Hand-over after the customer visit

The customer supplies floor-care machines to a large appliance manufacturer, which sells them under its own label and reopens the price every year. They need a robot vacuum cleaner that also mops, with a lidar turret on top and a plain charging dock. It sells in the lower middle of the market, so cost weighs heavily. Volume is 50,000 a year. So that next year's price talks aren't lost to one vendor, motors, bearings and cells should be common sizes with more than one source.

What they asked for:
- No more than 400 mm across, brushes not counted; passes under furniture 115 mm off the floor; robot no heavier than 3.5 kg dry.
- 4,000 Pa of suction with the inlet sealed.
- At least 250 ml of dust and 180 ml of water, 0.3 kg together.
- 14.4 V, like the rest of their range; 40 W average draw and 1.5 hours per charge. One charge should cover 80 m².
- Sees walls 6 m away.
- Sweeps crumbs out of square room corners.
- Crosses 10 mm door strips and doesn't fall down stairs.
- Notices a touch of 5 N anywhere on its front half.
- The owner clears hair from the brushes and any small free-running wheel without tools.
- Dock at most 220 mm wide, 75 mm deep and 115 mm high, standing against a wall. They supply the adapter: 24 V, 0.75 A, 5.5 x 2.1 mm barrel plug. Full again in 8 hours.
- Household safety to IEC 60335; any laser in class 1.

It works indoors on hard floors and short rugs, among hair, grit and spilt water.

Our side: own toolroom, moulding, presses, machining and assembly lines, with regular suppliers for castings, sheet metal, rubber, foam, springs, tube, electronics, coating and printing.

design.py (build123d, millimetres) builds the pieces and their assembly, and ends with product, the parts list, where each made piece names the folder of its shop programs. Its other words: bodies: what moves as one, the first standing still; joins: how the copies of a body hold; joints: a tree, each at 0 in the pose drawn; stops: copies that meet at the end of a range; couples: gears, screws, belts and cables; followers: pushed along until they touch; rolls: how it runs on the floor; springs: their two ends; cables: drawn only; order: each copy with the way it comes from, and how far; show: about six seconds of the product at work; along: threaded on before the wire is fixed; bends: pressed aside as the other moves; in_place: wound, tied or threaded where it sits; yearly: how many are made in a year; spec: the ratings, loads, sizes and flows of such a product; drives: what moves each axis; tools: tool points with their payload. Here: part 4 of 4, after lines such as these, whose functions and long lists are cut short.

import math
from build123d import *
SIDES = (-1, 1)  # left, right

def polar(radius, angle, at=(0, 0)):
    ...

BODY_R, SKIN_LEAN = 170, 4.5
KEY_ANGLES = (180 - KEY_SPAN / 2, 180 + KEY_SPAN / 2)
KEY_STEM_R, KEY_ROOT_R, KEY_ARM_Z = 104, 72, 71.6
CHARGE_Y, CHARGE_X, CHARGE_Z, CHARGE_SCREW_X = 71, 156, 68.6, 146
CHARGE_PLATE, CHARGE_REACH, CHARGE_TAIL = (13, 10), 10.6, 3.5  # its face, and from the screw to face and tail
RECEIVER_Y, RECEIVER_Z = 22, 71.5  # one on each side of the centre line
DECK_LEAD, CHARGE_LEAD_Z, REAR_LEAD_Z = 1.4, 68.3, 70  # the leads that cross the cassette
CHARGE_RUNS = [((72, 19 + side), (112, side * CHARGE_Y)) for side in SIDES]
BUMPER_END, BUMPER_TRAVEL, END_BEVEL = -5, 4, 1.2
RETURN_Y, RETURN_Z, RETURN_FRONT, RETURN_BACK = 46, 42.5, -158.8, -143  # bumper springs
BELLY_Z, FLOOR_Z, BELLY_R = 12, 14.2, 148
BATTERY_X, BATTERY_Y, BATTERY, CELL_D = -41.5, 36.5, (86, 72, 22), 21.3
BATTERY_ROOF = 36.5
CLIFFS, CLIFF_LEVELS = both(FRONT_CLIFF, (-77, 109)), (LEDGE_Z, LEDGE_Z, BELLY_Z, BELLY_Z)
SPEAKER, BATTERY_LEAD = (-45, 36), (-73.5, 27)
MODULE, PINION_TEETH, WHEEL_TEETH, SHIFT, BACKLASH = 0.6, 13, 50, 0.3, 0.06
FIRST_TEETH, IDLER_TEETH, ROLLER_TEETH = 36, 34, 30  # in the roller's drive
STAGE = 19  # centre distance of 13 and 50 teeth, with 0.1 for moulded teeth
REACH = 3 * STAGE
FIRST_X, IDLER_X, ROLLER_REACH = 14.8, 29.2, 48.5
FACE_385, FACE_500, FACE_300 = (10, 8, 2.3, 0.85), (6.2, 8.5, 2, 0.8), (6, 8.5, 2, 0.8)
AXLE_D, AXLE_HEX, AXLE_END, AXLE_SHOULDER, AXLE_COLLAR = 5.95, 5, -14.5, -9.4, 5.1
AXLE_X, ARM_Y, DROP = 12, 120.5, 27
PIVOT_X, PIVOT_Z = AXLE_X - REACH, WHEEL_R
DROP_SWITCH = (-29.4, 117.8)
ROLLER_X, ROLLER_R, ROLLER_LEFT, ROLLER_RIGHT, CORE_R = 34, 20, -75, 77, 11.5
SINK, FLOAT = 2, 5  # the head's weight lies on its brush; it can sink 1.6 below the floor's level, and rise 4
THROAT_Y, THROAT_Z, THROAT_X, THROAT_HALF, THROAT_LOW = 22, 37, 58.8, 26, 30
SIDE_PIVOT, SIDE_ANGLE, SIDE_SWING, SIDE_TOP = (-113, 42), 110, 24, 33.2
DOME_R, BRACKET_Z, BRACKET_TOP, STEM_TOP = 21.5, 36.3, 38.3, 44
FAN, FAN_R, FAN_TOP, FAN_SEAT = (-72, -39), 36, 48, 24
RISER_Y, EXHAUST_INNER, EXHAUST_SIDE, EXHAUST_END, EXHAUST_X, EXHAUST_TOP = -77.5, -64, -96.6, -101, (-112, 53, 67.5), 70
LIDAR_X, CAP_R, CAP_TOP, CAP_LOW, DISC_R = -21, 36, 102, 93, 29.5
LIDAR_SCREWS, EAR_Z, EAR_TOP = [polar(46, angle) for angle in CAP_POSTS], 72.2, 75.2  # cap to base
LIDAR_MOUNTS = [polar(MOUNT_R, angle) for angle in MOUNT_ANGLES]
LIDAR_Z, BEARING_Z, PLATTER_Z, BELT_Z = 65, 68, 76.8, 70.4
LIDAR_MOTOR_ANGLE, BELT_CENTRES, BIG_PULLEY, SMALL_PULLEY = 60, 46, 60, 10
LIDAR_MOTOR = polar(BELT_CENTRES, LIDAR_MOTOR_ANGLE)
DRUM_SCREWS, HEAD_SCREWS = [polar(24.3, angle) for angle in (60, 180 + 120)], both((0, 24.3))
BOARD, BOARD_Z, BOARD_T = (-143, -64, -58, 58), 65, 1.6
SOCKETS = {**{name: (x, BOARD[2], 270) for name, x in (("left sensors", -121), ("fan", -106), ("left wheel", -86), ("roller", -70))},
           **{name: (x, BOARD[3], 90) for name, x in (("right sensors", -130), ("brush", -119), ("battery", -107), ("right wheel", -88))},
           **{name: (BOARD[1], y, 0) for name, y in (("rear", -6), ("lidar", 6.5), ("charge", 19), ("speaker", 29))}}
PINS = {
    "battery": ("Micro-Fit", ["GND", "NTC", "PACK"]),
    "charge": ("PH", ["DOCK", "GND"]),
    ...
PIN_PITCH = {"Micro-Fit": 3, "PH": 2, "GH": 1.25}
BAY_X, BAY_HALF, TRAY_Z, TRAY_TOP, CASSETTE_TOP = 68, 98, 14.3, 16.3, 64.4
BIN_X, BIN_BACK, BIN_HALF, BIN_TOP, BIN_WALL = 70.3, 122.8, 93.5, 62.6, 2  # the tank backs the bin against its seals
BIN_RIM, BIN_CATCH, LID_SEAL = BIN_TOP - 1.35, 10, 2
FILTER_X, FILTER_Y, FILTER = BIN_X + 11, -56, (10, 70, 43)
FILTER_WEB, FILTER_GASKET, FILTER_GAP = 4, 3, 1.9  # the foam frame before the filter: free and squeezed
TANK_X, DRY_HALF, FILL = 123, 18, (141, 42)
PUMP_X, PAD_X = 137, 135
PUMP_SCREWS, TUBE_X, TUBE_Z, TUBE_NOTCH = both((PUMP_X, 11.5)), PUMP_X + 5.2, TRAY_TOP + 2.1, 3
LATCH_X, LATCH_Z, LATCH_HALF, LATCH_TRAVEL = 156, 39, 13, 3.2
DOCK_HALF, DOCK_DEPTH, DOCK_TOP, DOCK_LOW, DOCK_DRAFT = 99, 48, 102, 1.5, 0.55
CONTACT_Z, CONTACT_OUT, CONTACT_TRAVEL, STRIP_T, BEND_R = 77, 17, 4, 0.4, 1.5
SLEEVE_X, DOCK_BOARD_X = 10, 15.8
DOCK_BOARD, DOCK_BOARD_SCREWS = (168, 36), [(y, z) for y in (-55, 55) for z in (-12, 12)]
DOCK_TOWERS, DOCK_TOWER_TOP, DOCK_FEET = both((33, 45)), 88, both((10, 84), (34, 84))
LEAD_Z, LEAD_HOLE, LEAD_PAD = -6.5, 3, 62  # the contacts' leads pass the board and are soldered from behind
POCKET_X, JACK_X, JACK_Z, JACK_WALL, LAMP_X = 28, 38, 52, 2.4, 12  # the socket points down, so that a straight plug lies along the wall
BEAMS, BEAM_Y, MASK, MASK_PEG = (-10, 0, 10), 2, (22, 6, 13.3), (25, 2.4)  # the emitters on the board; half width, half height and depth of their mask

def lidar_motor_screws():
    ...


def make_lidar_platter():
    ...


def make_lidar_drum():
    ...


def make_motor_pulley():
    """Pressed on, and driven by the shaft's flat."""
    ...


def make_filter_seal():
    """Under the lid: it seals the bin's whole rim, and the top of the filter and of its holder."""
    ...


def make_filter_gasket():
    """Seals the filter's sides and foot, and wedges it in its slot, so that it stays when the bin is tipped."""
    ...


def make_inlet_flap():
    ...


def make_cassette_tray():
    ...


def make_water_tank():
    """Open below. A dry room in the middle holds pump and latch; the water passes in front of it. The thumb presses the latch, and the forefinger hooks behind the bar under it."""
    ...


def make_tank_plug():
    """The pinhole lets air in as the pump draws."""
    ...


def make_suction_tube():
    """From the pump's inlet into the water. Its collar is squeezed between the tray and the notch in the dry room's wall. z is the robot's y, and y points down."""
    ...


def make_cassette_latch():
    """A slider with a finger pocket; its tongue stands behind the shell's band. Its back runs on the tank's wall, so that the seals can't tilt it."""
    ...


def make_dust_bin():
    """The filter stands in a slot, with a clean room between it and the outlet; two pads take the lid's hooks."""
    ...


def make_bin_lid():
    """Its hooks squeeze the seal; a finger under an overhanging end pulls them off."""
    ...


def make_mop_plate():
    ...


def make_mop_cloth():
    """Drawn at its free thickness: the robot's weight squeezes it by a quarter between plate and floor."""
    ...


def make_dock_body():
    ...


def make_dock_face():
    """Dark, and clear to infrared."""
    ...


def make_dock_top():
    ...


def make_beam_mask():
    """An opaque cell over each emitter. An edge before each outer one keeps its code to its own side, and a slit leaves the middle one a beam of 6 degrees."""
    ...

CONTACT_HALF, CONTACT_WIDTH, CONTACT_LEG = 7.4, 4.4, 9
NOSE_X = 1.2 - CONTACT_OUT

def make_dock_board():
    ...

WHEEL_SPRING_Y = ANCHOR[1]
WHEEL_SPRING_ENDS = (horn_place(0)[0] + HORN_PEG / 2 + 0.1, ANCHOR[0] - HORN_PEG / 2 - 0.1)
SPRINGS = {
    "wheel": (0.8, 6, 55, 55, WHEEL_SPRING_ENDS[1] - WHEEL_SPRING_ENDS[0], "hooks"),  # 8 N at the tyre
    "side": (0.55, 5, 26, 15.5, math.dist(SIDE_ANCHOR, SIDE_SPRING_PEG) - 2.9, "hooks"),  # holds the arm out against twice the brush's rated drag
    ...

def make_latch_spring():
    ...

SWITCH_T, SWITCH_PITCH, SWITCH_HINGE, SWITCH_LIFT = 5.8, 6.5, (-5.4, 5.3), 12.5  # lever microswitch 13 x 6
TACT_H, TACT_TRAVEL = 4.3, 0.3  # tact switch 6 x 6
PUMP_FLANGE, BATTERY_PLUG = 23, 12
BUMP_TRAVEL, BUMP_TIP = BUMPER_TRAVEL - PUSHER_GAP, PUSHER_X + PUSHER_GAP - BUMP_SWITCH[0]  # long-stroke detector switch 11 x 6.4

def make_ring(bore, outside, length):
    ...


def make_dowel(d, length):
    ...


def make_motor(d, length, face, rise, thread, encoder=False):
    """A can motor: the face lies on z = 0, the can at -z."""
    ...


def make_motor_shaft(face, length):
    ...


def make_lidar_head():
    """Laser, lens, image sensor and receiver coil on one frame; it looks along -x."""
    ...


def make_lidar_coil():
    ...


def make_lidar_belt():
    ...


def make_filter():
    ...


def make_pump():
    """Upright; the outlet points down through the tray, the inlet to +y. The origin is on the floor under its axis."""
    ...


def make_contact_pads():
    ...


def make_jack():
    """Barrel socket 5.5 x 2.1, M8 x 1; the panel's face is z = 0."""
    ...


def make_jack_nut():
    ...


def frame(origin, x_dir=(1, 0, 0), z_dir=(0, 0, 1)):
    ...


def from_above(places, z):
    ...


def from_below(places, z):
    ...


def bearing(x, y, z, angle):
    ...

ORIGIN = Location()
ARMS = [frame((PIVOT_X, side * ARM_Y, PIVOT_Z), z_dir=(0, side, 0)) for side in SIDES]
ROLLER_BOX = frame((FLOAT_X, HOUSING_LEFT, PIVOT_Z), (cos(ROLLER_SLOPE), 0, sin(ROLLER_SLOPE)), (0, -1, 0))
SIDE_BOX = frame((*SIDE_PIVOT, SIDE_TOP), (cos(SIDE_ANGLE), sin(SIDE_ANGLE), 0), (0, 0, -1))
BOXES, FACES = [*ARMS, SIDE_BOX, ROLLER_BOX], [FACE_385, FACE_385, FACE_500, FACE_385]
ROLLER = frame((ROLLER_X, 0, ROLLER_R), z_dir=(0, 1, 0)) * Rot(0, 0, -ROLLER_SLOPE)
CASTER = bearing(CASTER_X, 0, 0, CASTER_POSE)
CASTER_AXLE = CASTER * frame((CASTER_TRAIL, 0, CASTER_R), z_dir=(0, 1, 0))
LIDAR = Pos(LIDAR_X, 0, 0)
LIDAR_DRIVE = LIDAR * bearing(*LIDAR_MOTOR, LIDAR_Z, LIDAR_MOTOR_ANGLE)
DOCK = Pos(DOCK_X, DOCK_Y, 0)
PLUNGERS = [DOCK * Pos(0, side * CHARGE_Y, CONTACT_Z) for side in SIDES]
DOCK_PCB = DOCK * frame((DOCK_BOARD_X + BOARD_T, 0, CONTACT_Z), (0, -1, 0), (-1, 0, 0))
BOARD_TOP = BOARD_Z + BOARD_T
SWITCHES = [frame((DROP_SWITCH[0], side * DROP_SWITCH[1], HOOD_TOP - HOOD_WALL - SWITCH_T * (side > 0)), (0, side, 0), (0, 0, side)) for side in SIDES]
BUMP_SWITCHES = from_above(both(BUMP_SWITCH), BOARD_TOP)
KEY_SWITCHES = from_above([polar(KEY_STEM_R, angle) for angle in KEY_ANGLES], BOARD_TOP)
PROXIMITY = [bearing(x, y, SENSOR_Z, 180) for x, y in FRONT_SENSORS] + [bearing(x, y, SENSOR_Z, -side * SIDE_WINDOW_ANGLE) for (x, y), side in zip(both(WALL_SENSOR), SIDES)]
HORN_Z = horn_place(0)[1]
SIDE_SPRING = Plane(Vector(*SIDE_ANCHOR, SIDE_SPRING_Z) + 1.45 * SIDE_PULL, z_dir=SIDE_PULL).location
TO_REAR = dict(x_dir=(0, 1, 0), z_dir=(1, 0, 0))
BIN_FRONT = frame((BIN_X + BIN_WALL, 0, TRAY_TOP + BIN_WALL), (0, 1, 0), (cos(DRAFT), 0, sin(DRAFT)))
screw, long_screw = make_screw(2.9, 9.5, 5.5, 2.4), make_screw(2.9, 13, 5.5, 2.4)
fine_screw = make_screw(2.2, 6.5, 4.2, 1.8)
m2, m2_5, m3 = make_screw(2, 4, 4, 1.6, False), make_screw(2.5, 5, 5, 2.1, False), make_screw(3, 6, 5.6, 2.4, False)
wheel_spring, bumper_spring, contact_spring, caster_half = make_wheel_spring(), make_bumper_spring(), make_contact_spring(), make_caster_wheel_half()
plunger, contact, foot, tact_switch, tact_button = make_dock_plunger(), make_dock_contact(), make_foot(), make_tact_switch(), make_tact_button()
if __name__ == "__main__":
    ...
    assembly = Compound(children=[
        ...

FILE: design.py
        *[LIDAR * place * screw for place in from_above(LIDAR_MOUNTS, EAR_TOP)],  # Lidar screw
        LIDAR * Pos(0, 0, BEARING_Z) * make_ring(25, 28.84, 7),  # Lidar bearing inner-1
        LIDAR * Pos(0, 0, BEARING_Z) * make_ring(29.3, 37, 7),  # Lidar bearing outer-1
        LIDAR * make_lidar_coil(),  # Lidar coil-1
        LIDAR * make_lidar_platter(),  # Lidar platter-1
        LIDAR * make_lidar_head(),  # Lidar head-1
        LIDAR * make_lidar_drum(),  # Lidar drum-1
        *[LIDAR * place * fine_screw for place in from_below(HEAD_SCREWS + DRUM_SCREWS, BEARING_Z + 7.3)],  # Platter screw
        LIDAR_DRIVE * make_motor(24.4, 12.3, FACE_300, 1.2, 2),  # Lidar motor-1
        LIDAR_DRIVE * make_motor_shaft(FACE_300, 8),  # Lidar motor shaft-1
        *[LIDAR * place * m2 for place in from_above(lidar_motor_screws(), LIDAR_Z + 2)],  # Lidar motor screw
        LIDAR * bearing(*LIDAR_MOTOR, 0, LIDAR_MOTOR_ANGLE) * make_motor_pulley(),  # Motor pulley-1
        LIDAR * Pos(0, 0, BELT_Z) * make_lidar_belt(),  # Lidar belt-1
        ORIGIN * make_cassette_tray(),  # Cassette tray-1
        ORIGIN * make_water_tank(),  # Water tank-1
        Pos(*FILL, CASSETTE_TOP) * make_tank_plug(),  # Tank plug-1
        Pos(PAD_X, 0, CASSETTE_TOP) * make_contact_pads(),  # Pump pads-1
        Pos(PUMP_X, 0, 0) * make_pump(),  # Pump-1
        frame((TUBE_X, 0, TUBE_Z), z_dir=(0, 1, 0)) * make_suction_tube(),  # Suction tube-1
        *[place * fine_screw for place in from_above(PUMP_SCREWS, PUMP_FLANGE + 1.6)],  # Pump screw
        ORIGIN * make_cassette_latch(),  # Cassette latch-1
        Pos(LATCH_X, 0, TRAY_TOP) * make_latch_spring(),  # Latch spring-1
        ORIGIN * make_dust_bin(),  # Dust bin-1
        ORIGIN * make_bin_lid(),  # Bin lid-1
        Pos(FILTER_X, FILTER_Y, TRAY_TOP + BIN_WALL) * make_filter(),  # Filter-1
        frame((FILTER_X - FILTER_GASKET, FILTER_Y, TRAY_TOP + BIN_WALL + FILTER[2] / 2), **TO_REAR) * make_filter_gasket(),  # Filter gasket-1
        Pos((BIN_X + BIN_BACK) / 2, 0, BIN_TOP - LID_SEAL) * make_filter_seal(),  # Filter seal-1
        BIN_FRONT * Pos(THROAT_Y + 1, THROAT_Z + 3 - TRAY_TOP - BIN_WALL, 0) * make_inlet_flap(),  # Inlet flap-1
        ORIGIN * make_mop_plate(),  # Mop plate-1
        ORIGIN * make_mop_cloth(),  # Mop cloth-1
        DOCK * make_dock_body(),  # Dock body-1
        DOCK * make_dock_face(),  # Dock face-1
        DOCK * make_dock_top(),  # Dock top-1

        DOCK * Pos(LAMP_X, 0, DOCK_TOP - 6) * make_dowel(2, 6),  # Light pipe-1
        *[DOCK * place * screw for place in from_below(DOCK_TOWERS, DOCK_TOWER_TOP - 2)],  # Dock screw
        *[place * plunger for place in PLUNGERS],  # Dock plunger
        *[place * frame((-CONTACT_OUT, 0, 0), **TO_REAR) * contact for place in PLUNGERS],  # Dock contact
        *[place * frame((NOSE_X + 2.8, 0, 0), **TO_REAR) * contact_spring for place in PLUNGERS],  # Contact spring
        DOCK_PCB * make_dock_board(),  # Dock board-1
        DOCK_PCB * Pos(0, BEAM_Y, BOARD_T) * make_beam_mask(),  # Beam mask-1
        *[DOCK_PCB * place * fine_screw for place in from_below(DOCK_BOARD_SCREWS, 0)],  # Dock board screw
        DOCK * from_below([(JACK_X, 0)], JACK_Z)[0] * make_jack(),  # Power socket-1
        DOCK * bearing(JACK_X, 0, JACK_Z + JACK_WALL, 90) * make_jack_nut(),  # Socket nut-1
        *[DOCK * place * foot for place in from_above(DOCK_FEET, DOCK_LOW)],  # Dock foot
    ])


# The product

BLACK, GLOSS, DARK, GREY, WHITE = "#2b2b2d plastic", "#1b1b1d plastic", "#3a3a3d plastic", "#48484b plastic", "white plastic"
POM = "acetal (POM)"
UP, DOWN, AHEAD, BEHIND, LEFT, RIGHT = [0, 0, 1], [0, 0, -1], [-1, 0, 0], [1, 0, 0], [0, -1, 0], [0, 1, 0]
HANDS = ("left", "right")
MOTOR_385 = "brushed DC motor 385, 12 V, 9500 rpm"
WHEEL_MOTOR = MOTOR_385 + ", with Hall encoder"
BRUSH_MOTOR = "brushed DC can motor 500, 32 x 19.5, 12 V, 7500 rpm, 0.2 A"
LIDAR_MOTOR_NAME = "brushed DC spindle motor RF-300, 6 V, 5000 rpm"
BLOWER = "brushless fan motor in a scroll, with impeller, driver and speed signal, 14.4 V 30 W, 24000 rpm, 4000 Pa"
SWITCH = "subminiature microswitch with lever, 13 x 6, 3 A"
BUMP_SWITCH_NAME = "long-stroke detector switch with plunger, 11 x 6.4, closes after 1 mm of 3.7, 0.35 N, 10 mA"
KEY_SWITCH = "surface-mount push switch, 6 x 6, 4.3 high, 1.6 N, 50 mA"
RUN = 200
STEP = PINION_TEETH / WHEEL_TEETH


def made(material, finish, names, **words):
    return {name: {"folder": name.lower().replace(" ", "_"), "material": material, "finish": finish, **words} for name in names}


def standard(part, names):
    return {name: {"bought": part} for name in names}


def unit(name, material, finish, grams, **words):
    return {"bought": name, "material": material, "finish": finish, "grams": grams, **words}


def face_threads(d, pitch, at):
    return [{"male": False, "d": d, "pitch": pitch, "from": [0, side * at, 0], "to": [0, side * at, -3.5]} for side in SIDES]


def copies(name, first, last=None):
    """Copies 1 to first, or first to last."""
    return [f"{name}-{k}" for k in (range(first, last + 1) if last else range(1, first + 1))]


def point(place, x=0.0, y=0.0, z=0.0):
    return [round(v, 3) for v in (place * Pos(x, y, z)).position]


def heading(place, way=1):
    return [round(way * v, 6) for v in Plane(place).z_dir]


def put(names, way, travel=40, **words):
    return {"put": [names] if isinstance(names, str) else names, "from": way, "travel": travel, **words}


def hinge(name, on, place, way=1, **words):
    return {"name": name, "type": "hinge", "on": on, "moves": name, "at": point(place), "axis": heading(place, way), **words}


def slide(name, on, at, axis, travel, **words):
    return {"name": name, "type": "slide", "on": on, "moves": name, "at": list(at), "axis": axis, "range": [0, travel], **words}


# The four geared drives: the body that is the gearbox, its pieces, its gears from the motor on, and what it turns
TRAINS = [
    *[dict(name=hand, body=f"{hand} arm", out=f"{hand} wheel", tub=f"{hand.title()} wheel arm-1", lid=f"Wheel arm lid-{k}", motor=f"Wheel motor-{k}", shaft=f"Wheel motor shaft-{k}",
           gears=[f"Pinion-{k}", *copies("Cluster gear", 2 * k - 1, 2 * k), f"Output gear-{k}"], pins=copies("Gear pin", 2 * k - 1, 2 * k),
           bushes=copies("Axle bush", 2 * k - 1, 2 * k), axle=[f"Axle-{k}"], ratios=(STEP, STEP, STEP), stations=(0, STAGE, 2 * STAGE, REACH)) for k, hand in enumerate(HANDS, 1)],
    dict(name="brush", body="side arm", out="side brush", tub="Side arm-1", lid="Side arm lid-1", motor="Brush motor-1", shaft="Brush motor shaft-1",
         gears=["Brush pinion-1", *copies("Cluster gear", 5, 6), "Brush gear-1"], pins=copies("Gear pin", 5, 7), bushes=[], axle=[], ratios=(STEP, STEP, STEP), stations=(0, STAGE, 2 * STAGE, REACH)),
    dict(name="roller", body="roller float", out="roller", tub="Roller gearbox-1", lid="Roller gearbox lid-1", motor="Roller motor-1", shaft="Roller motor shaft-1",
         gears=["Pinion-3", "Roller cluster-1", "Idler gear-1", "Roller gear-1"], pins=copies("Gear pin", 8, 9), bushes=copies("Axle bush", 5, 6), axle=["Axle-3"],
         ratios=(PINION_TEETH / FIRST_TEETH, PINION_TEETH / IDLER_TEETH, IDLER_TEETH / ROLLER_TEETH), stations=(0, FIRST_X, IDLER_X, ROLLER_REACH)),
]
train_bodies, train_joints, train_couples, train_joins, train_steps = {}, [], [], [], []
for k, (train, place) in enumerate(zip(TRAINS, BOXES), 1):
    shafts = [f"{train['name']} {part}" for part in ("rotor", "first gear", "second gear")] + [train["out"]]
    motor_screws, lid_screws = copies("Motor screw", 2 * k - 1, 2 * k), copies("Lid screw", 3 * k - 2, 3 * k)
    gears, tub, inside, outside = train["gears"], train["tub"], heading(place), heading(place, -1)
    train_bodies |= {train["body"]: [tub, train["lid"], train["motor"], *train["pins"], *train["bushes"], *motor_screws, *lid_screws],
                     shafts[0]: [train["shaft"], gears[0]], shafts[1]: [gears[1]], shafts[2]: [gears[2]], shafts[3]: [gears[3], *train["axle"]]}
    way = -1 if train["name"] in ("right", "brush") else 1  # forward: the wheels roll ahead, the side brush sweeps inward, the roller throws to the rear
    train_joints += [hinge(name, train["body"], place * Pos(x, 0, 0), way) for name, x in zip(shafts, train["stations"])]
    train_couples += [{"follows": shafts[n], "drive": shafts[n + 1], "ratio": -1 / train["ratios"][n], "between": gears[n:n + 2]} for n in (2, 1, 0)]
    train_joins += [[gears[0], train["shaft"], "glue"], *[[part, tub, "press"] for part in train["bushes"]]]  # a bush is shut in between its shoulder and the axle's collar or the hub
    train_steps.append([{"put": [tub]}, *[put(part, way) for part, way in zip(train["bushes"], (outside, inside))], put(train["pins"], inside),
                        put([train["motor"], train["shaft"]], outside, 60), put(motor_screws, inside), *[put(part, inside) for part in train["axle"] + gears]])
    if not train["axle"]:
        train_steps[-1] += [{"group": "brush lid", "steps": [{"put": [train["lid"]]}, put("Brush bush-1", inside)]}]
    train_steps[-1] += [put(train["lid"] if train["axle"] else "@brush lid", inside), put(lid_screws, inside)]

ROLLER_PARTS = ["Roller core-1", *copies("Roller blade", 2), *copies("Bristle strip", 2), "Roller bearing outer-1"]
BRUSH_PARTS = ["Brush hub-1", "Brush core-1", *copies("Bristle tuft", 3)]
train_bodies["left wheel"] += ["Wheel hub-1", "Tyre-1", "Wheel screw-1"]
train_bodies["right wheel"] += ["Wheel hub-2", "Tyre-2", "Wheel screw-2"]
train_bodies["side arm"] += ["Brush bush-1"]
train_bodies["side brush"] += BRUSH_PARTS
train_bodies["roller float"] += ["Roller housing-1", *copies("Gearbox screw", 2), "Roller bearing inner-1", "Roller cap-1", "Roller guard-1", "Squeegee-1", "Suction mouth-1"]
train_bodies["roller"] += ROLLER_PARTS
DOCK_PARTS = ["Dock body-1", "Dock face-1", "Dock top-1", "Light pipe-1", "Dock board-1", "Beam mask-1", "Power socket-1", "Socket nut-1",
              *copies("Dock screw", 2), *copies("Dock board screw", 4), *copies("Dock foot", 4), *copies("Contact spring", 2)]
SWITCH_NAMES, BUMP_NAMES = ([f"{hand} {kind} switch" for hand in HANDS] for kind in ("drop", "bump"))
KEY_NAMES = ("home key", "start key")
WINDOWS = {"Front window-1": BEHIND, "Left window-1": RIGHT, "Right window-1": LEFT}  # the side each comes from


def cable(d, finish, *corners, body="frame", end=None):
    """A lead laid along the corners, each bent to four diameters or as the room allows. end: body, point and direction of a last, slack bend."""
    points = [Vector(corner) for corner in corners]
    ways = [(b - a).normalized() for a, b in zip(points, points[1:])]
    wanted = [0, *(4 * d * math.tan(math.radians(a.get_angle(b) / 2)) for a, b in zip(ways, ways[1:])), 0]
    shares = [min(1, 0.98 * (b - a).length / max(ta + tb, 0.1)) for a, b, ta, tb in zip(points, points[1:], wanted, wanted[1:])]
    through = [(points[0], ways[0])]
    for k in range(1, len(points) - 1):
        reach = wanted[k] * min(shares[k - 1:k + 1])
        if (points[k] - ways[k - 1] * reach - through[-1][0]).length > d:
            through.append((points[k] - ways[k - 1] * reach, ways[k - 1]))
        through.append((points[k] + ways[k] * reach, ways[k]))
    through = through[:-1] if len(through) > 1 and (points[-1] - through[-1][0]).length < d else through
    rows = [[body, [round(v, 2) for v in at], [round(v, 3) for v in way]] for at, way in (*through, (points[-1], ways[-1]))]
    return {"d": d, "finish": finish, "through": rows + ([[end[0], list(end[1]), end[2]]] if end else [])}


def plug(name, sideways, out):
    """A wire's place in its plug, and the point that far out from the board."""
    x, y, bearing_out = SOCKETS[name]
    mouth = (x, y + sideways) if bearing_out == 0 else (x + sideways, y)
    return (*mouth, LEAD_LEVEL), (*polar(out, bearing_out, mouth), LEAD_LEVEL)


def at_pins(name, *numbers):
    """How far beside the socket's middle a lead enters that serves those pins."""
    family, nets = PINS[name]
    way = -1 if SOCKETS[name][2] == 90 else 1
    return way * PIN_PITCH[family] * (sum(numbers) / len(numbers) - (len(nets) + 1) / 2)


def flat_lead(name, *numbers):
    """Plus, minus and signal side by side: each one's lane, its colour and its place in the plug."""
    return [(k, colour, at_pins(name, *pins)) for (k, colour), pins in zip(POLES_AND_SIGNAL, numbers)]


def dropped(points, z):
    """The route goes on straight down, or up."""
    return (*points, (*points[-1][:2], z))


LEAD_LEVEL = BOARD_TOP + 2.4
GREY_LEAD, RED, BLACK_LEAD = "#9a9a9a plastic", "#c0281e plastic", "black rubber"
POLES = ((-1, RED), (1, BLACK_LEAD))
POLES_AND_SIGNAL = ((-1, RED), (0, BLACK_LEAD), (1, GREY_LEAD))
WHEEL_PINS, DROP_PINS = ([1], [2], [3, 4, 5, 6]), (7, 8)
SENSOR_PLUGS = [point(place, 6.5, 0, 12) for place in PROXIMITY]
CLIFF_PLUGS = [(x, y, z + 10) for (x, y), z in zip(CLIFFS, CLIFF_LEVELS)]
UNDER_LIDAR, OVER_EXHAUST, UNDER_EXHAUST = 56, EXHAUST_TOP + 3.6, 52


def into(socket, z):
    """The last leg of a route: level to the place over a socket, and down into it."""
    return (*socket[:2], z), socket


def drop_switch_lead(side, pole):
    x, y = DROP_SWITCH[0] + 12.5 + 0.6 * pole, side * (115.25 + 2.55 * pole)
    return (x, y, LEAD_LEVEL), (DROP_SWITCH[0] + 5, y, LEAD_LEVEL)


CABLES = [
    # the battery's three cores, with a loop that lets the pack come out below and be unplugged
    cable(3, BLACK_LEAD, *plug("battery", 0, 15), (-87, 67, 55), (-30, 67, 55), (-30, 44, 57), (-62, 42, 59), (*BATTERY_LEAD, 59), (*BATTERY_LEAD, BELLY_Z + 0.3 + BATTERY[2] + BATTERY_PLUG)),
    # the wheels and their drop switches; on the left they pass under and over the exhaust duct
    *[cable(1.3, colour, *plug("left wheel", at, 10 - 1.4 * k), (-65, 1.4 * k - 68, LEAD_LEVEL), (-65, 1.4 * k - 68, UNDER_EXHAUST), (-50, 1.4 * k - 68, UNDER_EXHAUST),
            end=("left arm", (PIVOT_X + 10 + 1.3 * k, -77.6, PIVOT_Z + 6), DOWN)) for k, colour, at in flat_lead("left wheel", *WHEEL_PINS)],
    *[cable(1.3, colour, *plug("right wheel", at, 12 + 1.4 * k), (-70, 70 + 1.4 * k, LEAD_LEVEL), end=("right arm", (PIVOT_X + 10 - 1.3 * k, 77.6, PIVOT_Z + 6), DOWN))
      for k, colour, at in flat_lead("right wheel", *WHEEL_PINS)],
    *[cable(1, colour, *plug("left wheel", at_pins("left wheel", number), 3), (pole - 80, -73, OVER_EXHAUST), (pole - 80, 0.6 * pole - 84, OVER_EXHAUST),
            *[(drop_switch_lead(-1, pole)[0][0], y, z) for y, z in ((0.6 * pole - 84, OVER_EXHAUST), (-97, OVER_EXHAUST), (-104, LEAD_LEVEL))], *drop_switch_lead(-1, pole))
      for (pole, colour), number in zip(POLES, DROP_PINS)],
    *[cable(1, colour, *plug("right wheel", at_pins("right wheel", number), 18 + 0.6 * pole), (drop_switch_lead(1, -pole)[0][0], 76 + 0.6 * pole, LEAD_LEVEL), *drop_switch_lead(1, -pole))
      for (pole, colour), number in zip(POLES, DROP_PINS)],
    *[cable(1.3, colour, *dropped(plug("roller", pole, 6), 47), (-31 - pole, -52 + pole, 47), (-31 - pole, -33, 45 + pole),
            end=("roller float", point(ROLLER_BOX, pole * 9.2, 0, -40.3), LEFT)) for pole, colour in POLES],
    *[cable(1, colour, *dropped(plug("brush", pole, 5), 61), (pole - 119, 58, 61), end=("side arm", point(SIDE_BOX, -pole * 10.7, 0, -22), DOWN)) for pole, colour in POLES],
    *[cable(1.3, colour, *dropped(plug("fan", at, 9), 53), (2 * k - 93.3, -53.9, 53), (2 * k - 93.3, -53.9, 43.2 + 0.25 * k)) for k, colour, at in flat_lead("fan", [1, 2], [3, 4], [5, 6])],
    # sensors, left and right: each branch of a loom ends in a plug of its own at the sensor
    cable(1.4, GREY_LEAD, *plug("left sensors", 0.8, 5), (-114, -74, OVER_EXHAUST), (-109, -104, OVER_EXHAUST), (-98, -118, LEAD_LEVEL), *into(SENSOR_PLUGS[2], LEAD_LEVEL)),
    cable(1.4, GREY_LEAD, *plug("left sensors", 2.4, 5), (-111, -73, OVER_EXHAUST), (-100, -89, OVER_EXHAUST), (CLIFFS[2][0], -92, OVER_EXHAUST), *into(CLIFF_PLUGS[2], OVER_EXHAUST)),
    cable(1.4, GREY_LEAD, *dropped(plug("left sensors", -0.8, 5), 61.5), (-134, -50, 61.5), (-134, SENSOR_PLUGS[0][1], 61.5), *into(SENSOR_PLUGS[0], 62.5)),
    cable(1.4, GREY_LEAD, *dropped(plug("left sensors", -2.4, 5), 55), (-137, -52, 55), *into(CLIFF_PLUGS[0], 55)),
    cable(1.4, GREY_LEAD, *plug("right sensors", 0.8, 22), *into(SENSOR_PLUGS[3], LEAD_LEVEL)),
    cable(1.4, GREY_LEAD, *plug("right sensors", 2.4, 18), *into(CLIFF_PLUGS[3], LEAD_LEVEL)),
    cable(1.4, GREY_LEAD, *dropped(plug("right sensors", -0.8, 6), 59), (-130.8, 42, 59), (-128, SENSOR_PLUGS[1][1], 61.5), *into(SENSOR_PLUGS[1], 62.5)),
    cable(1.4, GREY_LEAD, *dropped(plug("right sensors", -2.4, 6), 55), *into(CLIFF_PLUGS[1], 55)),
    # lidar, voice and the rear
    *[cable(1, colour, *dropped(plug("lidar", at, 7.5), 54), (LIDAR_X, 1.1 * k, 54), (LIDAR_X, 1.1 * k, LIDAR_Z + 2)) for k, colour, at in flat_lead("lidar", [3], [4], [5, 6])],
    *[cable(1, colour, *dropped(plug("lidar", at_pins("lidar", number), 6), 45), (-20, 30 - 2 * pole, 45), *dropped([point(LIDAR_DRIVE, -pole * 8.1, 0, -20)], LIDAR_Z - 14.8))
      for (pole, colour), number in zip(POLES, (1, 2))],
    *[cable(1, colour, *dropped(plug("speaker", 0.6 * pole, 6), 58), (-58, SPEAKER[1] + 2 * pole, 47), (-58, SPEAKER[1] + 2 * pole, BATTERY_ROOF + 5)) for pole, colour in POLES],
    # plus is on the right, as on the dock: the left plate's lead crosses under the other
    *[cable(DECK_LEAD, colour, *dropped(plug("charge", at_pins("charge", number), 7), z), (42, start[1], UNDER_LIDAR), *[(*at, CHARGE_LEAD_Z) for at in ((58, start[1]), start, end)],
            (CHARGE_SCREW_X - CHARGE_TAIL, end[1], CHARGE_Z - STRIP_T / 2))
      for (start, end), colour, number, z in zip(CHARGE_RUNS, (BLACK_LEAD, RED), (2, 1), (UNDER_LIDAR - 3.5, UNDER_LIDAR))],
    *[cable(DECK_LEAD, GREY_LEAD, *dropped(plug("rear", sideways, 7), UNDER_LIDAR), (42, sideways - 6, UNDER_LIDAR),
            *[(*at, REAR_LEAD_Z) for at in ((58, sideways - 6), (95, sideways - 6), (118, y), (x, y))])
      for sideways, x, y in ((-DECK_LEAD, 156.6, -RECEIVER_Y), (0, PAD_X - 3.5, -6), (DECK_LEAD, 156.6, RECEIVER_Y))],
    # in the cassette: the pump's leads hang in a loop, and are long enough to be plugged while the tank stands beside the tray
    *[cable(1, colour, *[(x, pole * y, z) for x, y, z in ((PAD_X - 2.5, 8, CASSETTE_TOP - 3), (PAD_X - 2.5, 14, 52), (PAD_X - 2.5, 14, 29), (PUMP_X + 5, 14, 29), (PUMP_X + 5, 14, 58), (PUMP_X + 2, 3, 58), (PUMP_X + 2, 3, 52))],
            body="cassette") for pole, colour in POLES],
    # in the dock
    *[cable(1.3, colour, *[point(DOCK, x, -1.5 * pole, z) for x, z in ((JACK_X, JACK_Z + 13), (JACK_X, 76), (22.5, 76), (22.5, 46), (13.2, 46), (13.2, CONTACT_Z - DOCK_BOARD[1] / 2))], body="dock") for pole, colour in POLES],
    *[cable(1.2, colour, *[point(DOCK, x, side * y, CONTACT_Z + LEAD_Z) for x, y in ((DOCK_BOARD_X + BOARD_T, LEAD_PAD), (27, LEAD_PAD), (27, CHARGE_Y), (DOCK_BOARD_X - 1, CHARGE_Y))], body="dock",
            end=(f"{hand} dock contact", point(place, CONTACT_LEG - CONTACT_OUT, 0, STRIP_T - CONTACT_HALF + 0.3), AHEAD))
      for hand, side, place, colour in zip(HANDS, SIDES, PLUNGERS, (BLACK_LEAD, RED))],
]

product = {
    "name": "Robot vacuum and mop with lidar turret and charging dock",
    "yearly": 50000,
    "pieces": {
        **made("ABS", BLACK, ["Chassis", "Front bracket", "Dock body", "Lidar base", "Lidar platter", "Duct", "Duct lid", "Exhaust duct", "Exhaust lid", "Beam mask", "Cassette tray", "Water tank", "Wheel hub"]),
        **made("PC-ABS", BLACK, ["Upper housing", "Bumper", "Long bumper strip", "Short bumper strip", "Turret cap", "Bottom cover", "Left wheel hood", "Right wheel hood"]),
        **made("PC-ABS", GREY, ["Top plate"]),
        **made("ABS", GREY, ["Lidar drum", "Mop plate", "Dock top", "Roller housing", "Roller guard", "Roller core"]),
        **made("ABS", GLOSS, ["Turret disc", "Dock plunger"]),
        **made("PC-ABS", DARK, ["Left wheel arm", "Right wheel arm", "Wheel arm lid", "Side arm", "Side arm lid", "Roller gearbox", "Roller gearbox lid"]),
        **made("PC", "#2c2426 plastic", ["Front window"]),
        **made("PC", GLOSS, ["Left window", "Right window", "Key", "Key cap", "Dock face"]),
        **made("ABS", WHITE, ["Brush core"]),
        **made("ABS", "clear", ["Dust bin", "Bin lid"]),
        **made(POM, WHITE, ["Cluster gear", "Roller cluster", "Output gear", "Idler gear", "Roller gear", "Brush gear", "Motor pulley"]),
        **made(POM, DARK, ["Cassette latch", "Roller cap", "Caster fork"]),
        **made("PA6", DARK, ["Caster wheel half"]),
        **made("TPE", "black rubber", ["Tyre"]),
        **made("TPE", WHITE, ["Brush hub"]),
        **made("rubber NR", "#8a8a8e rubber", ["Roller blade", "Suction mouth", "Squeegee"]),
        **made("silicone", "#8a8a8e rubber", ["Tank plug", "Suction tube"]),
        **made("foam", "black foam", ["Fan gasket", "Duct gasket", "Nozzle gasket", "Filter seal", "Filter gasket", "Exhaust foam"]),
        **made("PET", "clear", ["Inlet flap", "Key seal"], flexible=True),
        **made("fabric", "#8d8d90 fabric", ["Mop cloth"]),
        **made("brass C360", "brass", ["Pinion", "Brush pinion"]),
        **made("cold-heading steel C10C", "zinc steel", ["Axle"], threads=[{"male": False, "d": 3, "pitch": 0.5, "from": [0, 0, AXLE_END], "to": [0, 0, AXLE_END + 6]}]),
        **made("cold-heading steel C10C", "zinc steel", ["Caster stem", "Caster pin"]),
        **made("phosphor bronze", "nickel", ["Charging plate", "Dock contact"]),
        **made("stainless steel 304", "stainless steel", ["Bumper spring", "Latch spring", "Contact spring"]),
        **made("spring steel", "zinc steel", ["Wheel spring", "Side arm spring"]),
        **made("FR4", "green", ["Main board", "Dock board"]),
        **standard("TAPPING 2.9x9.5", ["Shell screw", "Bracket screw", "Sensor screw", "Board screw", "Hood screw", "Duct screw", "Exhaust screw", "Turret screw", "Lidar screw", "Dock screw"]),
        **standard("TAPPING 2.9x13", ["Fan screw"]),
        **standard("TAPPING 2.2x6.5", ["Key screw", "Plate screw", "Contact screw", "Strip screw", "Lid screw", "Gearbox screw", "Platter screw", "Pump screw", "Dock board screw"]),
        # The machine screws have a locking patch, which is not drawn
        **standard("ISO7045 M3x6", ["Wheel screw"]),
        **standard("ISO7045 M2.5x5", ["Motor screw"]),
        **standard("ISO7045 M2x4", ["Lidar motor screw"]),
        **standard("ISO2338 2x16", ["Gear pin"]),
        **standard("JACK 5.5x2.1", ["Power socket"]),
        **standard("ISO4035 M8x1", ["Socket nut"]),
        **standard("BEARING 6805", ["Lidar bearing inner", "Lidar bearing outer"]),
        **standard("BEARING 607", ["Roller bearing inner", "Roller bearing outer"]),
        "Cover screw": unit("countersunk tapping screw ISO 7050 ST2.2 x 9.5", "steel", "zinc steel", 0.2, threads=[{"male": True, "d": 2.2, "pitch": -0.8, "from": [0, 0, -0.8], "to": [0, 0, -9.5]}]),
        "Grip ring": unit("round wire snap ring for a 4 mm shaft, 0.5 wire", "spring steel", "steel", 0.02, flexible=True),
        "Axle bush": unit("sintered bronze bush 6 x 10 x 6", "sintered bronze", "bronze", 2),
        "Brush bush": unit("sintered bronze bush 8 x 12 x 5", "sintered bronze", "bronze", 2.1),
        "Wheel motor": unit(WHEEL_MOTOR, "steel", "zinc steel", 80, threads=face_threads(2.5, 0.45, FACE_385[1])),
        "Wheel motor shaft": unit(WHEEL_MOTOR, "steel", "steel", 0.5),
        "Roller motor": unit(MOTOR_385, "steel", "zinc steel", 75, threads=face_threads(2.5, 0.45, FACE_385[1])),
        "Roller motor shaft": unit(MOTOR_385, "steel", "steel", 0.5),
        "Brush motor": unit(BRUSH_MOTOR, "steel", "zinc steel", 45, threads=face_threads(2.5, 0.45, FACE_500[1])),
        "Brush motor shaft": unit(BRUSH_MOTOR, "steel", "steel", 0.3),
        "Lidar motor": unit(LIDAR_MOTOR_NAME, "steel", "zinc steel", 21, threads=face_threads(2, 0.4, FACE_300[1])),
        "Lidar motor shaft": unit(LIDAR_MOTOR_NAME, "steel", "steel", 0.3),
        "Blower": unit(BLOWER, "PBT-GF30", "black plastic", 115),
        "Impeller": unit(BLOWER, "PBT-GF30", WHITE, 18),
        "Fan grommet": unit("rubber grommet 4.4 x 6.4 x 2, vibration mount", "rubber", "black rubber", 0.3),
        "Fan sleeve": unit("flanged spacer sleeve 3.1 x 4.4 x 5.5", "steel", "zinc steel", 0.6),
        "Battery": unit("lithium-ion pack 4S1P 21700, 14.4 V 5000 mAh, with protection, thermistor and plug", "steel", "#2f62b5 plastic", 295),
        "Switch": unit(SWITCH, "PBT", "black plastic", 0.5),
        "Switch lever": unit(SWITCH, "stainless steel 301", "stainless steel", 0.1),
        "Bump switch": unit(BUMP_SWITCH_NAME, "PBT", "black plastic", 0.5),
        "Bump switch plunger": unit(BUMP_SWITCH_NAME, POM, WHITE, 0.1),
        "Cliff sensor": unit("infrared cliff sensor, snap-in, with 3-pole socket, 3.3 V 20 mA", "PC", GLOSS, 1.2),
        "Proximity sensor": unit("infrared proximity sensor module with 3-pole socket, 3.3 V 20 mA", "PC", GLOSS, 2),
        "Dock receiver": unit("infrared receiver 38 kHz in a hooded press-in holder, 3.3 V", "PC", GLOSS, 0.6),
        "Lidar head": unit("laser triangulation range head, 8 m, class 1, 5 V 1 W, with pick-up coil and optical data link", "PC", "black plastic", 26),
        "Lidar coil": unit("inductive power coil 5 V 1.5 W with optical data and index receiver", "ferrite", "copper", 6),
        "Lidar belt": unit("round drive belt 1.5 mm, endless, 205 long", "polyurethane", "black rubber", 0.45, flexible=True),
        "Speaker": unit("voice loudspeaker with a mylar cone, 28 across, 8 ohm, 1 W", "steel", "zinc steel", 5),
        "Pump": unit("micro peristaltic pump 5 V 0.5 W, 5 ml/min, with 2-pole socket", "PP", WHITE, 18),
        "Pump contacts": unit("spring-pin connector, 2 poles, 1 A", "PBT", "black plastic", 1),
        "Pump pads": unit("contact pad block, 2 poles, 1 A, with 80 mm lead and plug", "PBT", "gold", 1),
        "Filter": unit("pleated filter element H11, 70 x 43 x 10", "paper", "white", 8),
        "Bristle tuft": unit("nylon bristle tuft, 0.15 filament, 52 long", "nylon bristles", "black plastic", 0.4, flexible=True),
        "Bristle strip": unit("nylon strip brush, 8.5 high, 150 long", "nylon bristles", "black plastic", 2.5, flexible=True),
        "Light pipe": unit("round light pipe 2 x 6", "PC", "clear", 0.03),
        "Dock foot": unit("self-adhesive rubber foot 10 x 1.5", "rubber", "black rubber", 0.15),
        "Key switch": unit(KEY_SWITCH, "PBT", "black plastic", 0.2),
        "Key switch button": unit(KEY_SWITCH, "PBT", "black plastic", 0.05),
    },
    "bodies": {
        "frame": ["Chassis-1"],
        "bumper": ["Bumper-1", "Long bumper strip-1", "Short bumper strip-1", *WINDOWS, *copies("Strip screw", 6), *copies("Bumper spring", 2)],
        **train_bodies,
        "caster": ["Caster fork-1", "Caster stem-1", "Grip ring-1", "Caster pin-1"],
        "caster wheel": copies("Caster wheel half", 2),
        "fan": ["Impeller-1"],
        "lidar": ["Lidar platter-1", "Lidar bearing outer-1", "Lidar head-1", "Lidar drum-1", *copies("Platter screw", 4)],
        "lidar rotor": ["Lidar motor shaft-1", "Motor pulley-1"],
        "cassette": ["Cassette tray-1", "Water tank-1", "Tank plug-1", "Pump pads-1", "Pump-1", "Suction tube-1", *copies("Pump screw", 2), "Latch spring-1",
                     "Dust bin-1", "Bin lid-1", "Filter-1", "Filter gasket-1", "Filter seal-1", "Inlet flap-1", "Mop plate-1", "Mop cloth-1"],
        "latch": ["Cassette latch-1"],
        "dock": DOCK_PARTS,
        **{name: [f"Switch lever-{k}"] for k, name in enumerate(SWITCH_NAMES, 1)},
        **{name: [f"Bump switch plunger-{k}"] for k, name in enumerate(BUMP_NAMES, 1)},
        **{name: [f"Key-{k}", f"Key cap-{k}"] for k, name in enumerate(KEY_NAMES, 1)},
        **{f"{name} switch": [f"Key switch button-{k}"] for k, name in enumerate(KEY_NAMES, 1)},
        **{f"{hand} dock contact": [f"Dock plunger-{k}", f"Dock contact-{k}"] for k, hand in enumerate(HANDS, 1)},
    },
    "joins": [
        *train_joins,
        ["Top plate-1", "Upper housing-1", "snap"], *[[part, "Upper housing-1", "glue"] for part in (*copies("Dock receiver", 2), "Key seal-1")],
        *[[f"Key cap-{k}", f"Key-{k}", "glue"] for k in (1, 2)], *[[part, "Bumper-1", "press"] for part in copies("Bumper spring", 2)], *[[window, "Bumper-1", "glue"] for window in WINDOWS],
        *[[sensor, "Chassis-1", "snap"] for sensor in copies("Cliff sensor", 4)], ["Speaker-1", "Chassis-1", "glue"], ["Exhaust foam-1", "Chassis-1", "glue"],
        ["Switch-1", "Left wheel hood-1", "glue"], ["Switch-2", "Right wheel hood-1", "glue"],
        *[[switch, "Main board-1", "solder"] for switch in copies("Key switch", 2) + copies("Bump switch", 2)],
        [*copies("Caster wheel half", 2), "weld"], ["Caster stem-1", "Caster fork-1", "press"], ["Caster pin-1", "Caster fork-1", "press"],
        ["Tyre-1", "Wheel hub-1", "overmould"], ["Tyre-2", "Wheel hub-2", "overmould"], ["Brush bush-1", "Side arm lid-1", "press"],
        *[["Brush hub-1", part, "overmould"] for part in BRUSH_PARTS[1:]],
        ["Brush hub-1", "Brush gear-1", "snap"],  # the soft lip gives, so that a hand can pull the brush off
        *[[part, "Roller core-1", "glue"] for part in ROLLER_PARTS[1:5]], ["Roller bearing outer-1", "Roller core-1", "glue"],
        ["Roller bearing inner-1", "Roller cap-1", "press"],  # a push fit that lets go for cleaning; in use the guard holds the cap on
        ["Roller guard-1", "Roller housing-1", "snap"], ["Squeegee-1", "Roller guard-1", "glue"], ["Suction mouth-1", "Roller housing-1", "glue"],
        ["Exhaust lid-1", "Exhaust duct-1", "weld"], ["Nozzle gasket-1", "Exhaust duct-1", "glue"], ["Filter gasket-1", "Filter-1", "glue"],
        ["Duct lid-1", "Duct-1", "weld"], ["Fan gasket-1", "Duct-1", "glue"], ["Duct gasket-1", "Duct-1", "glue"],
        ["Turret disc-1", "Turret cap-1", "glue"], ["Lidar bearing inner-1", "Lidar base-1", "glue"], ["Lidar bearing outer-1", "Lidar platter-1", "glue"],
        ["Lidar coil-1", "Lidar base-1", "glue"], ["Motor pulley-1", "Lidar motor shaft-1", "press"],
        ["Water tank-1", "Cassette tray-1", "weld"], ["Tank plug-1", "Water tank-1", "snap"], ["Pump pads-1", "Water tank-1", "glue"], ["Dust bin-1", "Cassette tray-1", "rests"],
        ["Suction tube-1", "Pump-1", "press"], ["Bin lid-1", "Dust bin-1", "snap"], ["Filter seal-1", "Bin lid-1", "glue"], ["Mop plate-1", "Cassette tray-1", "snap"],
        ["Inlet flap-1", "Dust bin-1", "glue"],  # along its top edge only; the air stream lifts the rest
        ["Mop cloth-1", "Mop plate-1", "glue"],  # it clings to hook tape that is stuck on the plate, and peels off for washing
        ["Dock face-1", "Dock body-1", "glue"], ["Light pipe-1", "Dock top-1", "glue"], ["Beam mask-1", "Dock board-1", "glue"],
        *[[f"Dock contact-{k}", f"Dock plunger-{k}", "glue"] for k in (1, 2)], *[[foot, "Dock body-1", "glue"] for foot in copies("Dock foot", 4)],
    ],
    "joints": [
        *[hinge(f"{hand} arm", "frame", place, side, range=[0, DROP], lifted=True, holds_by="load") for hand, place, side in zip(HANDS, ARMS, SIDES)],
        hinge("side arm", "frame", SIDE_BOX, range=[0, SIDE_SWING]),
        hinge("roller float", "frame", ROLLER_BOX, range=[-SINK, FLOAT], lifted=True, holds_by="load"),
        *train_joints,
        hinge("caster", "frame", CASTER * Pos(0, 0, BRACKET_Z)),
        hinge("caster wheel", "caster", CASTER_AXLE),
        hinge("fan", "frame", Pos(*FAN, 30)),
        hinge("lidar", "frame", LIDAR * Pos(0, 0, BELT_Z)),
        hinge("lidar rotor", "frame", LIDAR_DRIVE),
        # One guide post can run back before the other, and both can run 1.8 sideways up their slots; only the straight stroke is a joint
        slide("bumper", "frame", (-BODY_R, 0, RETURN_Z), BEHIND, BUMPER_TRAVEL),
        slide("cassette", "frame", (TANK_X, 0, TRAY_TOP), BEHIND, 110, comes_out=True, after={"latch": LATCH_TRAVEL}),
        slide("latch", "cassette", (LATCH_X, 0, LATCH_Z), DOWN, LATCH_TRAVEL),
        *[hinge(name, "frame", place * Pos(*SWITCH_HINGE, SWITCH_T / 2), -1, range=[0, 10.5]) for name, place in zip(SWITCH_NAMES, SWITCHES)],
        *[slide(name, "frame", point(place, BUMP_TIP, 0, SWITCH_T / 2), BEHIND, BUMP_TRAVEL) for name, place in zip(BUMP_NAMES, BUMP_SWITCHES)],
        *[hinge(name, "frame", Rot(0, 0, angle) * frame((KEY_ROOT_R + 3, 0, KEY_ARM_Z + 0.6), z_dir=RIGHT), range=[0, 0.65], flexes=f"Key-{k}") for k, (name, angle) in enumerate(zip(KEY_NAMES, KEY_ANGLES), 1)],
        *[slide(f"{name} switch", "frame", point(place, z=TACT_H), DOWN, TACT_TRAVEL) for name, place in zip(KEY_NAMES, KEY_SWITCHES)],
        slide("dock", "frame", point(DOCK), BEHIND, RUN, loose=True),
        *[slide(f"{hand} dock contact", "dock", point(place), BEHIND, CONTACT_TRAVEL) for hand, place in zip(HANDS, PLUNGERS)],
    ],
    "stops": [
        *[{"joint": f"{hand} arm", "at": at, "between": [f"{hand.title()} wheel arm-1", f"{hand.title()} wheel hood-1"]} for hand in HANDS for at in (0, DROP)],
        *[{"joint": "side arm", "at": at, "between": ["Side arm-1", "Chassis-1"]} for at in (0, SIDE_SWING)],
        {"joint": "roller float", "at": -SINK, "between": ["Roller housing-1", "Chassis-1"]},
        {"joint": "roller float", "at": FLOAT, "between": ["Roller housing-1", "Right wheel hood-1"]},
        *[{"joint": "bumper", "at": at, "between": ["Long bumper strip-1", "Chassis-1"]} for at in (0, BUMPER_TRAVEL)],
        {"joint": "cassette", "at": 0, "between": ["Cassette tray-1", "Chassis-1"]},
        {"joint": "latch", "at": 0, "between": ["Cassette latch-1", "Water tank-1"]},
        {"joint": "latch", "at": LATCH_TRAVEL, "between": ["Cassette latch-1", "Cassette tray-1"]},
        *[{"joint": f"{hand} dock contact", "at": at, "between": [f"Dock plunger-{k}", stop]} for k, hand in enumerate(HANDS, 1) for at, stop in ((0, "Dock face-1"), (CONTACT_TRAVEL, "Dock board-1"))],
    ],
    "couples": [*train_couples, {"follows": "lidar rotor", "drive": "lidar", "between": ["Motor pulley-1", "Lidar platter-1"], "belt": "Lidar belt-1"}],
    "followers": [{"joint": name, "between": [f"Switch lever-{k}", pusher], "toward": -1}
                  for k, (name, pusher) in enumerate(zip(SWITCH_NAMES, ("Left wheel arm-1", "Right wheel arm-1")), 1)]
                 + [{"joint": name, "between": [f"Bump switch plunger-{k}", "Bumper-1"], "toward": -1} for k, name in enumerate(BUMP_NAMES, 1)]
                 + [{"joint": f"{name} switch", "between": [f"Key switch button-{k}", f"Key-{k}"], "toward": -1} for k, name in enumerate(KEY_NAMES, 1)],
    "springs": [
        *[{"copy": f"Wheel spring-{k}", "from": [f"{hand} arm", [WHEEL_SPRING_ENDS[0], side * WHEEL_SPRING_Y, HORN_Z]], "to": ["frame", [WHEEL_SPRING_ENDS[1], side * WHEEL_SPRING_Y, HORN_Z]]}
          for k, (hand, side) in enumerate(zip(HANDS, SIDES), 1)],
        {"copy": "Side arm spring-1", "from": ["frame", point(SIDE_SPRING)], "to": ["side arm", point(SIDE_SPRING, z=SPRINGS["side"][4])]},
        *[{"copy": f"Bumper spring-{k}", "from": ["bumper", [RETURN_FRONT, side * RETURN_Y, RETURN_Z]], "to": ["frame", [RETURN_BACK, side * RETURN_Y, RETURN_Z]]} for k, side in enumerate(SIDES, 1)],
        {"copy": "Latch spring-1", "from": ["cassette", [LATCH_X, 0, TRAY_TOP]], "to": ["latch", [LATCH_X, 0, LATCH_Z]]},
        *[{"copy": f"Contact spring-{k}", "from": [f"{hand} dock contact", point(place, NOSE_X + 2.8)], "to": ["dock", point(place, DOCK_BOARD_X)]}
          for k, (hand, place) in enumerate(zip(HANDS, PLUNGERS), 1)],
    ],
    "bends": [["Suction mouth-1", "Dust bin-1"], *[["Key seal-1", cap] for cap in copies("Key cap", 2)]],
    "rolls": {"along": AHEAD, "wheels": [["left wheel", "Tyre-1"], ["right wheel", "Tyre-2"]]},
    "drives": [
        *[{"joint": f"{hand} wheel", "by": [f"Wheel motor-{k}", f"Wheel motor shaft-{k}"], "rated": 0.2, "peak": 0.5, "speed": 490, "brake": False} for k, hand in enumerate(HANDS, 1)],
        {"joint": "roller", "by": ["Roller motor-1", "Roller motor shaft-1"], "rated": 0.04, "peak": 0.075, "speed": 7500, "brake": False},
        {"joint": "side brush", "by": ["Brush motor-1", "Brush motor shaft-1"], "rated": 0.06, "peak": 0.2, "speed": 720, "brake": False},
        {"joint": "fan", "by": ["Blower-1", "Impeller-1"], "rated": 0.009, "peak": 0.012, "speed": 144000, "brake": False},
        {"joint": "lidar", "by": ["Lidar motor-1", "Lidar motor shaft-1"], "rated": 0.003, "peak": 0.012, "speed": 1800, "brake": False},
    ],
    "tools": [{"on": "Cassette tray-1", "at": [115, 0, 35], "payload_kg": 0.3}],  # water and dust
    # Rails. 24 V, 0.75 A: adapter, dock socket, 1 A resettable fuse, and a transistor that the dock turns on only while it finds the robot's 10k across its contacts.
    # From the charging plates a BQ24650 charges the pack by itself: precharge, 0.8 A, 16.8 V, cut-off, and the pack's thermistor. The dock also feeds the 5 V converter.
    # Battery rail, 14.4 V, 10 A fuse, 7.5 A at most: the pack, by the battery lead, through a main transistor. The start key or the dock turns it on; the controller holds it,
    # and lets go on a long press or a low pack. Off, the robot draws under 0.1 mA.
    # 5 V, 2 A: step-down converter. 3.3 V, 0.8 A: regulator from 5 V. A transistor on each turns lidar and sensors off in standby. The dock has its own 5 V for its beams.
    # Wheel motors: a DRV8870 bridge each, limited to 1.2 A; their Hall encoders (3.3 V) share the wheel lead. Drop switches: inputs, by their own lead in the same plug.
    # Roller motor (limited to 1.5 A) and side brush motor (0.6 A): a DRV8870 each, whose shunt the controller reads to find a jam, by a red and a black wire.
    # Fan (2.1 A, 2.8 at its peak): its own driver, by the fan lead, with two 2 A contacts for each pole.
    # Lidar motor and pump: a transistor each on 5 V; the pump by the rear lead, the spring pins and the pads. Lidar head: 5 V by the coil, data and index by the same lead.
    # The navigation module reads the resting pump's winding through the spring pins; without the cassette, fan and brushes stay off.
    # Cliff and proximity sensors: 3.3 V and an analogue input each, by the left and right sensor leads. Dock receivers: 3.3 V, by the rear plug. Speaker: amplifier on 5 V.
    # Bumper switches and keys sit on the board. Either key turns all drivers off; there is no emergency stop. So does a drop switch, unless the wheel's current shows
    # that its own thrust has pushed it down, as it does on a sill.
    "cables": CABLES,
    "order": [
        {"put": ["Chassis-1"]},
        put(copies("Cliff sensor", 4), DOWN),
        {"group": "caster wheel", "steps": [{"put": ["Caster wheel half-2"]}, put("Caster wheel half-1", heading(CASTER_AXLE))]},

        {"group": "caster", "steps": [{"put": ["Caster fork-1"]}, put("@caster wheel", DOWN), put("Caster pin-1", heading(CASTER_AXLE)), put("Caster stem-1", UP), put("Grip ring-1", UP)]},
        put("@caster", DOWN),
        {"group": "roller module", "steps": [*train_steps[3], put("Roller housing-1", RIGHT, 60), put(copies("Gearbox screw", 2), LEFT), put("Suction mouth-1", BEHIND)]},
        put("@roller module", UP, 90),
        *[step for k, (hand, inward) in enumerate(zip(HANDS, (RIGHT, LEFT)), 1) for step in (
            {"group": f"{hand} wheel", "steps": [{"put": [f"Wheel hub-{k}"]}, put(f"Tyre-{k}", inward)]},
            {"group": f"{hand} wheel module", "steps": [*train_steps[k - 1], put(f"@{hand} wheel", inward, 60), put(f"Wheel screw-{k}", inward)]},
            put(f"@{hand} wheel module", UP, 90),
            {"group": f"{hand} hood", "steps": [{"put": [f"{hand.title()} wheel hood-1"]}, put([f"Switch-{k}", f"Switch lever-{k}"], DOWN, 50)]}, put(f"@{hand} hood", UP, 60))],
        put(copies("Hood screw", 6), UP, 60),
        *[{"put": [f"Wheel spring-{k}"], "path": [[0, 0.5 * side, 6], [-6, 0, 0], [0, 0, 30]]} for k, side in enumerate(SIDES, 1)],
        {"group": "side arm", "steps": train_steps[2]}, put("@side arm", UP, 80),
        {"group": "blower", "steps": [{"put": ["Blower-1", "Impeller-1"]}, put(copies("Fan grommet", 3), DOWN), put(copies("Fan sleeve", 3), UP)]}, put("@blower", UP, 80), put(copies("Fan screw", 3), UP, 60),
        put("Front bracket-1", UP, 60), put(copies("Bracket screw", 3), UP, 60), put("Side arm spring-1", UP),
        put(copies("Proximity sensor", 4), UP), put(copies("Sensor screw", 4), UP), put(["Speaker-1", "Exhaust foam-1"], UP, 60),
        {"group": "duct", "steps": [{"put": ["Duct-1"]}, put("Duct lid-1", UP), put("Fan gasket-1", DOWN), put("Duct gasket-1", BEHIND)]}, put("@duct", UP), put(copies("Duct screw", 2), UP),
        {"group": "exhaust", "steps": [{"put": ["Exhaust duct-1"]}, put("Exhaust lid-1", UP), put("Nozzle gasket-1", RIGHT)]}, put("@exhaust", UP, 60), put(copies("Exhaust screw", 2), UP),
        {"group": "main board", "steps": [{"put": ["Main board-1"]}, *[put([f"Bump switch-{k}", f"Bump switch plunger-{k}"], UP) for k in (1, 2)],
                                          *[put([f"Key switch-{k}", f"Key switch button-{k}"], UP) for k in (1, 2)]]},
        put("@main board", UP), put(copies("Board screw", 4), UP),
        {"group": "cassette", "steps": [
            {"put": ["Cassette tray-1"]}, {"group": "pump", "steps": [{"put": ["Pump-1"]}, put("Suction tube-1", RIGHT)]}, put("@pump", UP, 60),
            put("Latch spring-1", UP, 60), put(copies("Pump screw", 2), UP, 60),
            {"group": "tank", "steps": [{"put": ["Water tank-1"]}, put(["Pump pads-1", "Cassette latch-1"], DOWN, 60), put("Tank plug-1", UP)]}, put("@tank", UP, 60),
            {"group": "bin", "steps": [{"put": ["Dust bin-1"]}, {"put": ["Inlet flap-1"], "path": [[3, 0, 0], [0, 0, 60]]},
                                       {"group": "filter", "steps": [{"put": ["Filter-1"]}, put("Filter gasket-1", AHEAD)]}, put("@filter", UP, 60),
                                       {"group": "bin lid", "steps": [{"put": ["Bin lid-1"]}, put("Filter seal-1", DOWN)]}, put("@bin lid", UP)]}, put("@bin", UP, 60),
            put("Mop plate-1", DOWN)]},
        put("@cassette", BEHIND, 110),
        {"group": "top", "steps": [
            {"put": ["Upper housing-1"]}, put("Key-1", DOWN, 70), put(["Key-2", *copies("Charging plate", 2), "Pump contacts-1"], DOWN, 70),
            put([*copies("Key screw", 2), *copies("Plate screw", 2), "Contact screw-1"], DOWN, 70), {"put": copies("Dock receiver", 2), "path": [[-12, 0, 0], [0, 0, -70]]},
            put("Key seal-1", UP), *[put(cap, UP) for cap in copies("Key cap", 2)]]},
        put("@top", UP, 80), put(copies("Shell screw", 9), DOWN, 80),
        {"group": "lidar", "steps": [
            {"put": ["Lidar base-1"]}, put("Lidar coil-1", UP), put(["Lidar motor-1", "Lidar motor shaft-1"], DOWN), put(copies("Lidar motor screw", 2), UP), put("Motor pulley-1", UP),
            {"group": "lidar head", "steps": [{"put": ["Lidar platter-1"]}, put("Lidar head-1", UP), put("Lidar drum-1", UP), put(copies("Platter screw", 4), DOWN),
                                              put(["Lidar bearing outer-1", "Lidar bearing inner-1"], DOWN)]},
            put("@lidar head", UP), {"put": ["Lidar belt-1"], "in_place": "wound"},  # stretched over drum and pulley
            {"group": "cap", "steps": [{"put": ["Turret cap-1"]}, put("Turret disc-1", UP)]}, put("@cap", UP), put(copies("Turret screw", 3), UP)]},
        put("@lidar", UP, 60), put(copies("Lidar screw", 3), UP),
        {"group": "bumper", "steps": [{"put": ["Bumper-1"]}, *[put(window, way) for window, way in WINDOWS.items()], put(copies("Bumper spring", 2), BEHIND)]},
        put("@bumper", AHEAD, 190), put(["Long bumper strip-1", "Short bumper strip-1"], DOWN), put(copies("Strip screw", 6), DOWN), put("Top plate-1", UP),
        put("Battery-1", DOWN), put("Bottom cover-1", DOWN), put(copies("Cover screw", 6), DOWN),
        {"group": "roller", "steps": [{"put": ["Roller core-1"]}, *[put(part, heading(ROLLER * Rot(0, 0, angle) * Rot(0, 90, 0))) for part, angle in zip(ROLLER_PARTS[1:5], (0, 180, 90, 270))],
                                      put(["Roller bearing outer-1", "Roller bearing inner-1"], RIGHT), put("Roller cap-1", RIGHT)]},
        {"put": ["@roller"], "path": [[0, 11.8, 0], [0, 0, -60]]},
        {"group": "guard", "steps": [{"put": ["Roller guard-1"]}, put("Squeegee-1", DOWN)]}, put("@guard", DOWN),
        {"group": "side brush", "steps": [{"put": BRUSH_PARTS[1:]}, put("Brush hub-1", UP)]}, put("@side brush", DOWN),  # moulded together, and snapped on as one
        put("Mop cloth-1", DOWN),
        {"group": "dock", "steps": [
            {"put": ["Dock body-1"]}, {"put": ["Power socket-1"], "path": [[0, 0, -16], [40, 0, 0]]}, put("Socket nut-1", UP, 60),
            {"group": "dock face", "steps": [
                {"put": ["Dock face-1"]},
                *[step for k in (1, 2) for step in ({"group": f"plunger {k}", "steps": [{"put": [f"Dock plunger-{k}"]}, put(f"Dock contact-{k}", AHEAD)]}, put(f"@plunger {k}", BEHIND, 50))],
                put(copies("Contact spring", 2), BEHIND, 50), {"group": "dock board", "steps": [{"put": ["Dock board-1"]}, put("Beam mask-1", AHEAD)]},
                put("@dock board", BEHIND), put(copies("Dock board screw", 4), BEHIND)]},
            put("@dock face", AHEAD),
            {"group": "dock top", "steps": [{"put": ["Dock top-1"]}, put("Light pipe-1", UP)]}, put("@dock top", UP), put(copies("Dock screw", 2), DOWN, 100), put(copies("Dock foot", 4), DOWN)]},
        put("@dock", BEHIND),
    ],
    "show": [
        {"move": {"lidar": 720, "side brush": 360, "roller": 720, "fan": 1440}, "seconds": 1, "steady": True},
        {"move": {"roll": RUN, "dock": RUN, "lidar": 1800, "side brush": 1080, "roller": 2160, "fan": 4320}, "seconds": 2, "steady": True},
        {"move": {"bumper": BUMPER_TRAVEL, "side arm": SIDE_SWING, "roller float": FLOAT, "lidar": 2160, "side brush": 1320}, "seconds": 0.7},
        {"move": {"roll": 0, "dock": 0, "bumper": 0, "side arm": 0, "roller float": 0, "caster": 125, "lidar": 3240, "side brush": 2160, "roller": 3600, "fan": 7200}, "seconds": 2.3},
    ],
    # The blower's air leaves by the exhaust duct, the foam and the left grille; the right grille airs board and motors.
    # On the normal setting the fan takes 20 W, the roller 8, the wheels 5, the side brush 2 and the electronics 5: 72 Wh less 15% to get home last 1.5 hours.
    "spec": {"grams": 3300, "volts": 14.4, "watts": 40, "run_hours": 1.5,
             "flows": [{"of": "air", "bar": 0.04, "in": [ROLLER_X + 21, THROAT_Y, THROAT_Z], "out": [sum(EXHAUST_X[1:]) / 2, EXHAUST_END + 3, 55], "bore": 6},
                       {"of": "water", "bar": 0.01, "in": [*FILL, 55], "out": [TUBE_X, 12, TUBE_Z], "bore": 2}]},  # as far as the pump; it drips into the mop plate's trough
}
